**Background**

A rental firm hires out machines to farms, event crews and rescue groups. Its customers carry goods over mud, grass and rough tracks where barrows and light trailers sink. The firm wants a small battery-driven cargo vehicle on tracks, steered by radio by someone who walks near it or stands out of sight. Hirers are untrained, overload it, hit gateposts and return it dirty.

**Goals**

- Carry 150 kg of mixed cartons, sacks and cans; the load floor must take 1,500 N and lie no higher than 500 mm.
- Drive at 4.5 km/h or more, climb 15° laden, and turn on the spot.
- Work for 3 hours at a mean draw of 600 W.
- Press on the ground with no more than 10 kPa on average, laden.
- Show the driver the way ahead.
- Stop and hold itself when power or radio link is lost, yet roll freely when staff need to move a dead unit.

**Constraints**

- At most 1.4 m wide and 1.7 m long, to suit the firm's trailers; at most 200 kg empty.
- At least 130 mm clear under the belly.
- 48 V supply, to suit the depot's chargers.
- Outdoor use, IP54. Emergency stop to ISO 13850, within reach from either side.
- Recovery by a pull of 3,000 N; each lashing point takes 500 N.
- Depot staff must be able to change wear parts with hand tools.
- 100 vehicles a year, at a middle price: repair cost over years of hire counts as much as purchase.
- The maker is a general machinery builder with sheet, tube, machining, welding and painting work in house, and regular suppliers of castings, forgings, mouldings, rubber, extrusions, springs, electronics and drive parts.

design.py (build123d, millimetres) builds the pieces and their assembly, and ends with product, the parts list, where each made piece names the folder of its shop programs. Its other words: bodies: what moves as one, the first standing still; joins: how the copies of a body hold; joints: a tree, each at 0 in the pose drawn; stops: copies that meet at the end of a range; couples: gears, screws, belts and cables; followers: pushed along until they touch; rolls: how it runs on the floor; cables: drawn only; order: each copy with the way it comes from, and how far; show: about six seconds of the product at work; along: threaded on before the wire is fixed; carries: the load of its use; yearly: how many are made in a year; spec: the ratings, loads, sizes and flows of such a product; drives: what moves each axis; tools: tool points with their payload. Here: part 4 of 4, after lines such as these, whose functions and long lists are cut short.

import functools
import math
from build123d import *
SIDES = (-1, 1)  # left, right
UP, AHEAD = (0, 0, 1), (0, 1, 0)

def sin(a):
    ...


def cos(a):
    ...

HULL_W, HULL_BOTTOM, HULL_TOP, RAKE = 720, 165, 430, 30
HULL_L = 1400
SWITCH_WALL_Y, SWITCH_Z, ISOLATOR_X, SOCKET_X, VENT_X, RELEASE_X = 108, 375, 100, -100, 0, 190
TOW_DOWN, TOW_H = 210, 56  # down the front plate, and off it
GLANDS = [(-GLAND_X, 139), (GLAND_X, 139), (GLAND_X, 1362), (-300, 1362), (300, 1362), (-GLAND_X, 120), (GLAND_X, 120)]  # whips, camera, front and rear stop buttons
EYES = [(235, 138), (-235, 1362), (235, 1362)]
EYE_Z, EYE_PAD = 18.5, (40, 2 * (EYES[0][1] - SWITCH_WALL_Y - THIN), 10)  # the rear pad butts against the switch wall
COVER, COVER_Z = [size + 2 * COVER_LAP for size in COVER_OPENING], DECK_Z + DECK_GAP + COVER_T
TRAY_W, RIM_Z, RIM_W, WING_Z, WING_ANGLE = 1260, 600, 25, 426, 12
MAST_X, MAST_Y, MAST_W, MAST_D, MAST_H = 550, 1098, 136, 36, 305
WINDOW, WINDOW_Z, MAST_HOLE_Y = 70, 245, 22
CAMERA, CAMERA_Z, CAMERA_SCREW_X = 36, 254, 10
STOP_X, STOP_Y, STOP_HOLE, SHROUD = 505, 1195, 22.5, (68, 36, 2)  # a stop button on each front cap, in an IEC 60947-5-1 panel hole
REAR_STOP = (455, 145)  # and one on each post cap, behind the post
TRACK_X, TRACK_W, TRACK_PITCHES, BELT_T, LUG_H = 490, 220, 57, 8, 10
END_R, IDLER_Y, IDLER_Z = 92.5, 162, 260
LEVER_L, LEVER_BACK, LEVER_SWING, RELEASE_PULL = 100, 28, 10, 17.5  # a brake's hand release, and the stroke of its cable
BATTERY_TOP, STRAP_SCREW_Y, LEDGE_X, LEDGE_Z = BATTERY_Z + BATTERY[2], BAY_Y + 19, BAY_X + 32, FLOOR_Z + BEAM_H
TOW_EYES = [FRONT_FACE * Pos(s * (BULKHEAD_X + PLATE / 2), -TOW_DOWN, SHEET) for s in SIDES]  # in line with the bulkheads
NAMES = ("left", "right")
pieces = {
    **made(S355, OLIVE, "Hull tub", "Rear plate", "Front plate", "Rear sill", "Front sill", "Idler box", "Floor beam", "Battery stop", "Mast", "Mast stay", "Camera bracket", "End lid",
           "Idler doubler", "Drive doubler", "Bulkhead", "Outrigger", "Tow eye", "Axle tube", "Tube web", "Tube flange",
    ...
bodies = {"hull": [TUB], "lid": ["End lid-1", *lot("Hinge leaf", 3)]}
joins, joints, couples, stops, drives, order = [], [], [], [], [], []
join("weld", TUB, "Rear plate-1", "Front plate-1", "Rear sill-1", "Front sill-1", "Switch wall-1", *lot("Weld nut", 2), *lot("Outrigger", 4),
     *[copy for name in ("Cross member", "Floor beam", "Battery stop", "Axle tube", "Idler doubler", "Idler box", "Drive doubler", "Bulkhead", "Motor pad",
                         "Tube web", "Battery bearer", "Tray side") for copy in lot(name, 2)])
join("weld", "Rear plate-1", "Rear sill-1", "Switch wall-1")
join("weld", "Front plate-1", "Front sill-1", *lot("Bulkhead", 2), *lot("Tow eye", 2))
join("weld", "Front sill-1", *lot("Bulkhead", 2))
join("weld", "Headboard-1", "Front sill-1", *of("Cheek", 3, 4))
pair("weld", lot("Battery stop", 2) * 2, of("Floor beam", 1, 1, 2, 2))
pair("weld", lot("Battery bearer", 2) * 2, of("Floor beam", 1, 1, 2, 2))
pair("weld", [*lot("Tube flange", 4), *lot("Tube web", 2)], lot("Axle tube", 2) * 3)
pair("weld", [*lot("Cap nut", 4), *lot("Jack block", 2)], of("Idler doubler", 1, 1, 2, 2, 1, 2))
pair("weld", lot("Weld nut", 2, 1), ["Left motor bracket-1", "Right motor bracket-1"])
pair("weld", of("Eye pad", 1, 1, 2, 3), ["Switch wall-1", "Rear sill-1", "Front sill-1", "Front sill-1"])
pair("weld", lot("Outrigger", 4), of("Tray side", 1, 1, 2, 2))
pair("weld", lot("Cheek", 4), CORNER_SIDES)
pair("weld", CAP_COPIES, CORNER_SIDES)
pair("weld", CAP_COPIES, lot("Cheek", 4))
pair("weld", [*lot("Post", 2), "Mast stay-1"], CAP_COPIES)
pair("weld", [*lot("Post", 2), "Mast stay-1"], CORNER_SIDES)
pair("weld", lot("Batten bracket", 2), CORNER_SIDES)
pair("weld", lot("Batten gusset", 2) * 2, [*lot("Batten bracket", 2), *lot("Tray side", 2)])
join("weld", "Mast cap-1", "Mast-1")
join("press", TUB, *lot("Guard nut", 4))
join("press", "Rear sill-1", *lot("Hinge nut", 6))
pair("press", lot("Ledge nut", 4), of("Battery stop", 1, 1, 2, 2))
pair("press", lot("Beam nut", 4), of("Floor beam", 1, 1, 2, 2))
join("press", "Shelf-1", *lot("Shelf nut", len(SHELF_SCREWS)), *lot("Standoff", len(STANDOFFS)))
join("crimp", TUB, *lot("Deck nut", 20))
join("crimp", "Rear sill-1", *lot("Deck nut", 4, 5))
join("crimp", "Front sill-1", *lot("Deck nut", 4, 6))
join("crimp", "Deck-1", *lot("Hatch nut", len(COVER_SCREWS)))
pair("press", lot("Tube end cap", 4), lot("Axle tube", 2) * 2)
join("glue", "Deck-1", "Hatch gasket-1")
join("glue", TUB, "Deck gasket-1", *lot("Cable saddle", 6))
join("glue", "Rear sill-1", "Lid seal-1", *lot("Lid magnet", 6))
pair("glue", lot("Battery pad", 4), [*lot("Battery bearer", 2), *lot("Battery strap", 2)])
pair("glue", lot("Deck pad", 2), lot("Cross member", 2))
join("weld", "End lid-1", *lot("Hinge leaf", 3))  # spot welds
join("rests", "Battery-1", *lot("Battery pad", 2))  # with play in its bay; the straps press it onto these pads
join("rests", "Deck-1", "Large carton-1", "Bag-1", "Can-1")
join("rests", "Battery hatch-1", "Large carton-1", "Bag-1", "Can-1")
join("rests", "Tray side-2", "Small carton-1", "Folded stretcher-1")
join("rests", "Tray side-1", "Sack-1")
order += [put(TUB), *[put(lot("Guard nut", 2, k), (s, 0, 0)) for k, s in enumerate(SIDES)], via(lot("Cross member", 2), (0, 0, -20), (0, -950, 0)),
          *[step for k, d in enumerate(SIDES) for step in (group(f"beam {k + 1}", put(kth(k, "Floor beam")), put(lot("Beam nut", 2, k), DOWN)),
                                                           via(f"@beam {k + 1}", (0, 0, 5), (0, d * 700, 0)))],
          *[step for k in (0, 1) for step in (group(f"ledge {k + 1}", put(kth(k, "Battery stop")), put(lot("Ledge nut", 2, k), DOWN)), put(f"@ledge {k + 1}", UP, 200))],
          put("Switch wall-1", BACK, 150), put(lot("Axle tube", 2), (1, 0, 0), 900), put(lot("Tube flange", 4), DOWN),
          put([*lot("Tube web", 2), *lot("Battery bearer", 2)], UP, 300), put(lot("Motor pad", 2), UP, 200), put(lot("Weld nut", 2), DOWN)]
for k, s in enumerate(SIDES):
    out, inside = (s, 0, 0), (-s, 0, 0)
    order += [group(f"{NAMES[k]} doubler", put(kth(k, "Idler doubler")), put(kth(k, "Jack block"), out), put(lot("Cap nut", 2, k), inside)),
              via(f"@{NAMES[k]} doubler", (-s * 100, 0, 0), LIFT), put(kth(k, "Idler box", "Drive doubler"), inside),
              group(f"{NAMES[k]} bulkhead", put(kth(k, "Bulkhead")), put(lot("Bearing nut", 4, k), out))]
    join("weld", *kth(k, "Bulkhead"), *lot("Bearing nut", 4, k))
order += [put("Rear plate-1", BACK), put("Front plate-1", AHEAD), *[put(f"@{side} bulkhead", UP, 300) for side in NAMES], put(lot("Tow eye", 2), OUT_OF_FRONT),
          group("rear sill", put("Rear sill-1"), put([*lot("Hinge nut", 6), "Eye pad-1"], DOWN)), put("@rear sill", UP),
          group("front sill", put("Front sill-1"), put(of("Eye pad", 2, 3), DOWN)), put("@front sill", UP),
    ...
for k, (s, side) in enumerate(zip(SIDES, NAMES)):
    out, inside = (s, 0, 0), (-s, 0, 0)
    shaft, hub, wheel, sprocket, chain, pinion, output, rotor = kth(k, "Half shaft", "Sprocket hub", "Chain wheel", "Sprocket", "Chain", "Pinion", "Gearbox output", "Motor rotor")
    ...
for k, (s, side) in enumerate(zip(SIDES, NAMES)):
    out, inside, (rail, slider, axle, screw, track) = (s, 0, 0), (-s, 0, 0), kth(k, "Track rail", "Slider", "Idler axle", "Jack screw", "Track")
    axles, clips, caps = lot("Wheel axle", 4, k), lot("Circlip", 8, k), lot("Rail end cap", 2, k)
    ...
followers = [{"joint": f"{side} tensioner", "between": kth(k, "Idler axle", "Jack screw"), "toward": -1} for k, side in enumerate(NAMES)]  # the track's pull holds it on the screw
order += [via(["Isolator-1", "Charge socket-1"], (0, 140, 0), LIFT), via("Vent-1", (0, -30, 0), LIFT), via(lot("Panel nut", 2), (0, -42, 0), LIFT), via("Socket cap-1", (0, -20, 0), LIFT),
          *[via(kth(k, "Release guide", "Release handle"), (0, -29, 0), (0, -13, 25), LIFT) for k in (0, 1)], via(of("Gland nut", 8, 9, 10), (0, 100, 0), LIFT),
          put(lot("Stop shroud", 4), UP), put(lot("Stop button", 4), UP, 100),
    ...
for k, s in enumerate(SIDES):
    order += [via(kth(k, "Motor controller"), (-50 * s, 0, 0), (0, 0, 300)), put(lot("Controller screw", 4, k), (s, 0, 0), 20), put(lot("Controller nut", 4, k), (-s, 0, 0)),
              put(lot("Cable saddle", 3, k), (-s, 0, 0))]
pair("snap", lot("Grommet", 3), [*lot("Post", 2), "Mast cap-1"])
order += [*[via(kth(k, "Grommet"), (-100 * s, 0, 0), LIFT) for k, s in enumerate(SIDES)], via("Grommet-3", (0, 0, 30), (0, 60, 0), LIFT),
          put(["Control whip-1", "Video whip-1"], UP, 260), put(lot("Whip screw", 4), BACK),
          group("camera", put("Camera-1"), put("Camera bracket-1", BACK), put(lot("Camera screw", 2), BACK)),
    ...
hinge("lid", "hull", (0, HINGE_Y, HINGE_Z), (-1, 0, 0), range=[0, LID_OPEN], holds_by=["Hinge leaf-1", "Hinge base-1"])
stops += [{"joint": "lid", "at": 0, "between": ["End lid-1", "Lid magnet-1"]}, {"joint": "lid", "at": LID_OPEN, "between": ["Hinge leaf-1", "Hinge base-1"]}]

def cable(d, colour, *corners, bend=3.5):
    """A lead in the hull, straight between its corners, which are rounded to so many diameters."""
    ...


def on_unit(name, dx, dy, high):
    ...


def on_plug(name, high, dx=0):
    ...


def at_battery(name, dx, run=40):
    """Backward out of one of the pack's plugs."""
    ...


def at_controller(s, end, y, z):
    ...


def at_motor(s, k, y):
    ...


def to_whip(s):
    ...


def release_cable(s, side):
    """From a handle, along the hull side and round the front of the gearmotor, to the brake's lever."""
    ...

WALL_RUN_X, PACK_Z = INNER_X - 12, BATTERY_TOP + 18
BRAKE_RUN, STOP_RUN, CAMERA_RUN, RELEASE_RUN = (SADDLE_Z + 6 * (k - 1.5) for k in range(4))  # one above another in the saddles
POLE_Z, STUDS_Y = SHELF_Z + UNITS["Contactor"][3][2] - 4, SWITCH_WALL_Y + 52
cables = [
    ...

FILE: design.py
    cable(4, "red", *at_battery("charge", -6, 25), (-LEDGE_X, 562, PACK_Z), *on_unit("Charge fuse", 0, -8, 300)[::-1]),
    cable(4, "red", *on_unit("Charge fuse", 0, 8, 280), (-275, 670, 280), (-275, 500, 345), (SOCKET_X - 6, 330, 345), (SOCKET_X - 6, 200, SWITCH_Z), (SOCKET_X - 6, SWITCH_WALL_Y + 26, SWITCH_Z)),
    cable(4, "black", *at_battery("charge", 6), (SOCKET_X + 6, 480, 345), (SOCKET_X + 6, 330, 345), (SOCKET_X + 6, 200, SWITCH_Z), (SOCKET_X + 6, SWITCH_WALL_Y + 26, SWITCH_Z)),
    cable(7, "red", *on_unit("Fuse block", 30, 14, 290), *at_controller(1, -1, 359, 315)),
    cable(7, "red", *on_unit("Fuse block", -30, 14, 265), (32, 440, 265), *at_controller(-1, -1, 440, 315)),
    cable(7, "black", *on_unit("Busbar", -30, 0, 290), *at_controller(-1, -1, 345, 290)),
    cable(7, "black", *on_unit("Busbar", 30, 0, 240), (-32, 470, 240), *at_controller(1, -1, 470, 290)),
    *[cable(12, "orange", *at_controller(s, 1, 885, 305)[::-1], *at_motor(s, 0, 885)) for s in SIDES],
    *[cable(5, "grey", *at_controller(s, 1, 845, 260)[::-1], *at_motor(s, 1, 845)) for s in SIDES],
    *[cable(5, "black", *at_motor(s, 2, 930)[::-1], (at_motor(s, 2, 930)[0][0], 930, BRAKE_RUN), (s * WALL_RUN_X, 930, BRAKE_RUN), (s * WALL_RUN_X, y, BRAKE_RUN),
            (on_plug(name, 0)[0][0], y, BRAKE_RUN), *on_plug(name, BRAKE_RUN)[::-1]) for s, y, name in ((-1, 400, "left brake"), (1, 420, "right brake"))],
    *[release_cable(s, side) for s, side in zip(SIDES, NAMES)],
    *[cable(5, "black", (s * STOP_X, STOP_Y, RIM_Z + SHROUD[2] - 45), (s * STOP_X, STOP_Y, 500), (s * 370, 1345, 485), (*gland, 485), (*gland, 392), (gland[0], 1315, 385),
            (s * WALL_RUN_X, 1270, STOP_RUN), (s * WALL_RUN_X, 380, STOP_RUN), (on_plug("stop", 0, 3 * s)[0][0], 380, STOP_RUN), *on_plug("stop", STOP_RUN, 3 * s)[::-1])
      for s, gland in zip(SIDES, GLANDS[3:])],
    *[cable(5, "black", (s * REAR_STOP[0], REAR_STOP[1], RIM_Z + SHROUD[2] - 45), (s * REAR_STOP[0], REAR_STOP[1], 530), (*gland, 500), (*gland, 320),
            *on_plug("rear stop", 320, 3 * s)[::-1]) for s, gland in zip(SIDES, GLANDS[5:])],
    cable(4, "black", *on_plug("contactor", 262), (10, 245, 262), (10, 245, 205), (44, 245, 205)),
    cable(5, "red", *on_unit("Converter", -10, 25, 245), *on_plug("supply", 245)[::-1]),
    cable(4, "red", (93, 245, POLE_Z), *on_unit("Converter fuse", 0, 8, POLE_Z)[::-1]),
    cable(3, "red", *on_unit("Converter fuse", -3, -8, 225), (110, 205, 225), (10, 205, 235), *on_unit("Converter", 15, -20, 235)[::-1]),
    cable(3, "black", (-62, 338, 206), (-62, 318, 206), (-35, 318, 240), *on_unit("Converter", 15, 25, 240)[::-1]),
    cable(3, "red", *on_unit("Converter", -10, -20, 240), *on_plug("pack", 240)[::-1]),
    cable(2.5, "red", *on_unit("Converter fuse", 3, -8, 222), *on_unit("Precharge resistor", 0, -17, 222)[::-1]),
    cable(2.5, "red", *on_unit("Precharge resistor", 0, 17, 232), *on_unit("Fuse block", 30, -14, 232)[::-1]),
    cable(3, "grey", *on_unit("Receiver", 0, -15, 230), *on_plug("receiver", 230)[::-1]),
    cable(4, "grey", *on_plug("left controller", 260), *at_controller(-1, -1, 300, 260)),
    cable(4, "grey", *on_plug("right controller", 300), (-100, 195, 300), (270, 195, 260), *at_controller(1, -1, 310, 260)),
    cable(3, "red", *on_plug("video", 278), (-80, 318, 278), (200, 318, 278), *on_unit("Video transmitter", -10, 15, 278)[::-1]),
    cable(5, "black", *on_unit("Receiver", 0, 15, 345), *to_whip(-1)),
    cable(5, "black", *on_unit("Video transmitter", 0, -15, 345), *to_whip(1)),
    cable(5, "black", (MAST_X, MAST_Y + MAST_HOLE_Y, RIM_Z + CAMERA_Z - CAMERA / 2), (MAST_X, MAST_Y + MAST_HOLE_Y, 540), (*GLANDS[2], 500), (*GLANDS[2], 392),
          (WALL_RUN_X, 1290, CAMERA_RUN), (WALL_RUN_X, 370, CAMERA_RUN), *on_unit("Video transmitter", 10, 15, CAMERA_RUN)[::-1]),
]

PAYLOAD_KG, RUN = 150, 700


def run_to(way):
    """Both tracks run so far."""
    sprocket = round(math.degrees(way / (END_R + BELT_T / 2)))
    return {"roll": way, "left drive": sprocket, "right drive": sprocket}


product = {
    "name": "Tracked cargo ground vehicle",
    "yearly": 100,
    "pieces": pieces,
    "bodies": bodies,
    "joins": joins,
    "joints": joints,
    "stops": stops,
    "couples": couples,
    "followers": followers,
    "drives": drives,
    "rolls": {"along": AHEAD, "wheels": []},  # it runs on its tracks, and no wheel touches the ground
    "tools": [{"on": "Battery hatch-1", "at": [0, HULL_L / 2, COVER_Z], "payload_kg": PAYLOAD_KG}],
    "carries": [{"on": ["Deck-1", "Battery hatch-1"], "newtons": 1500}],
    "cables": cables,
    "order": order,
    "show": [{"move": {"lid": 95}, "seconds": 0.7}, *[{"move": {f"{side} release": pull for side in NAMES}, "seconds": 0.3} for pull in (RELEASE_PULL, 0)],
             {"move": {"lid": 0}, "seconds": 0.6},
             {"move": run_to(RUN), "seconds": 2.5}, {"move": run_to(0), "seconds": 2}],
    "spec": {"grams": 176500, "size": [TRAY_W, 1506, None], "volts": 48, "watts": 600, "run_hours": 3, "ip": 54, "use": "vehicle, outdoor",
             "loads": [{"on": "Tow eye-1", "newtons": 3000, "way": list(AHEAD), "at": list((TOW_EYES[0] * Pos(0, 0, TOW_H / 2)).position)},
                       {"on": "Lashing eye-1", "newtons": 500, "way": [0, cos(45), sin(45)], "at": [*EYES[0], HULL_TOP + EYE_Z]}]},
}
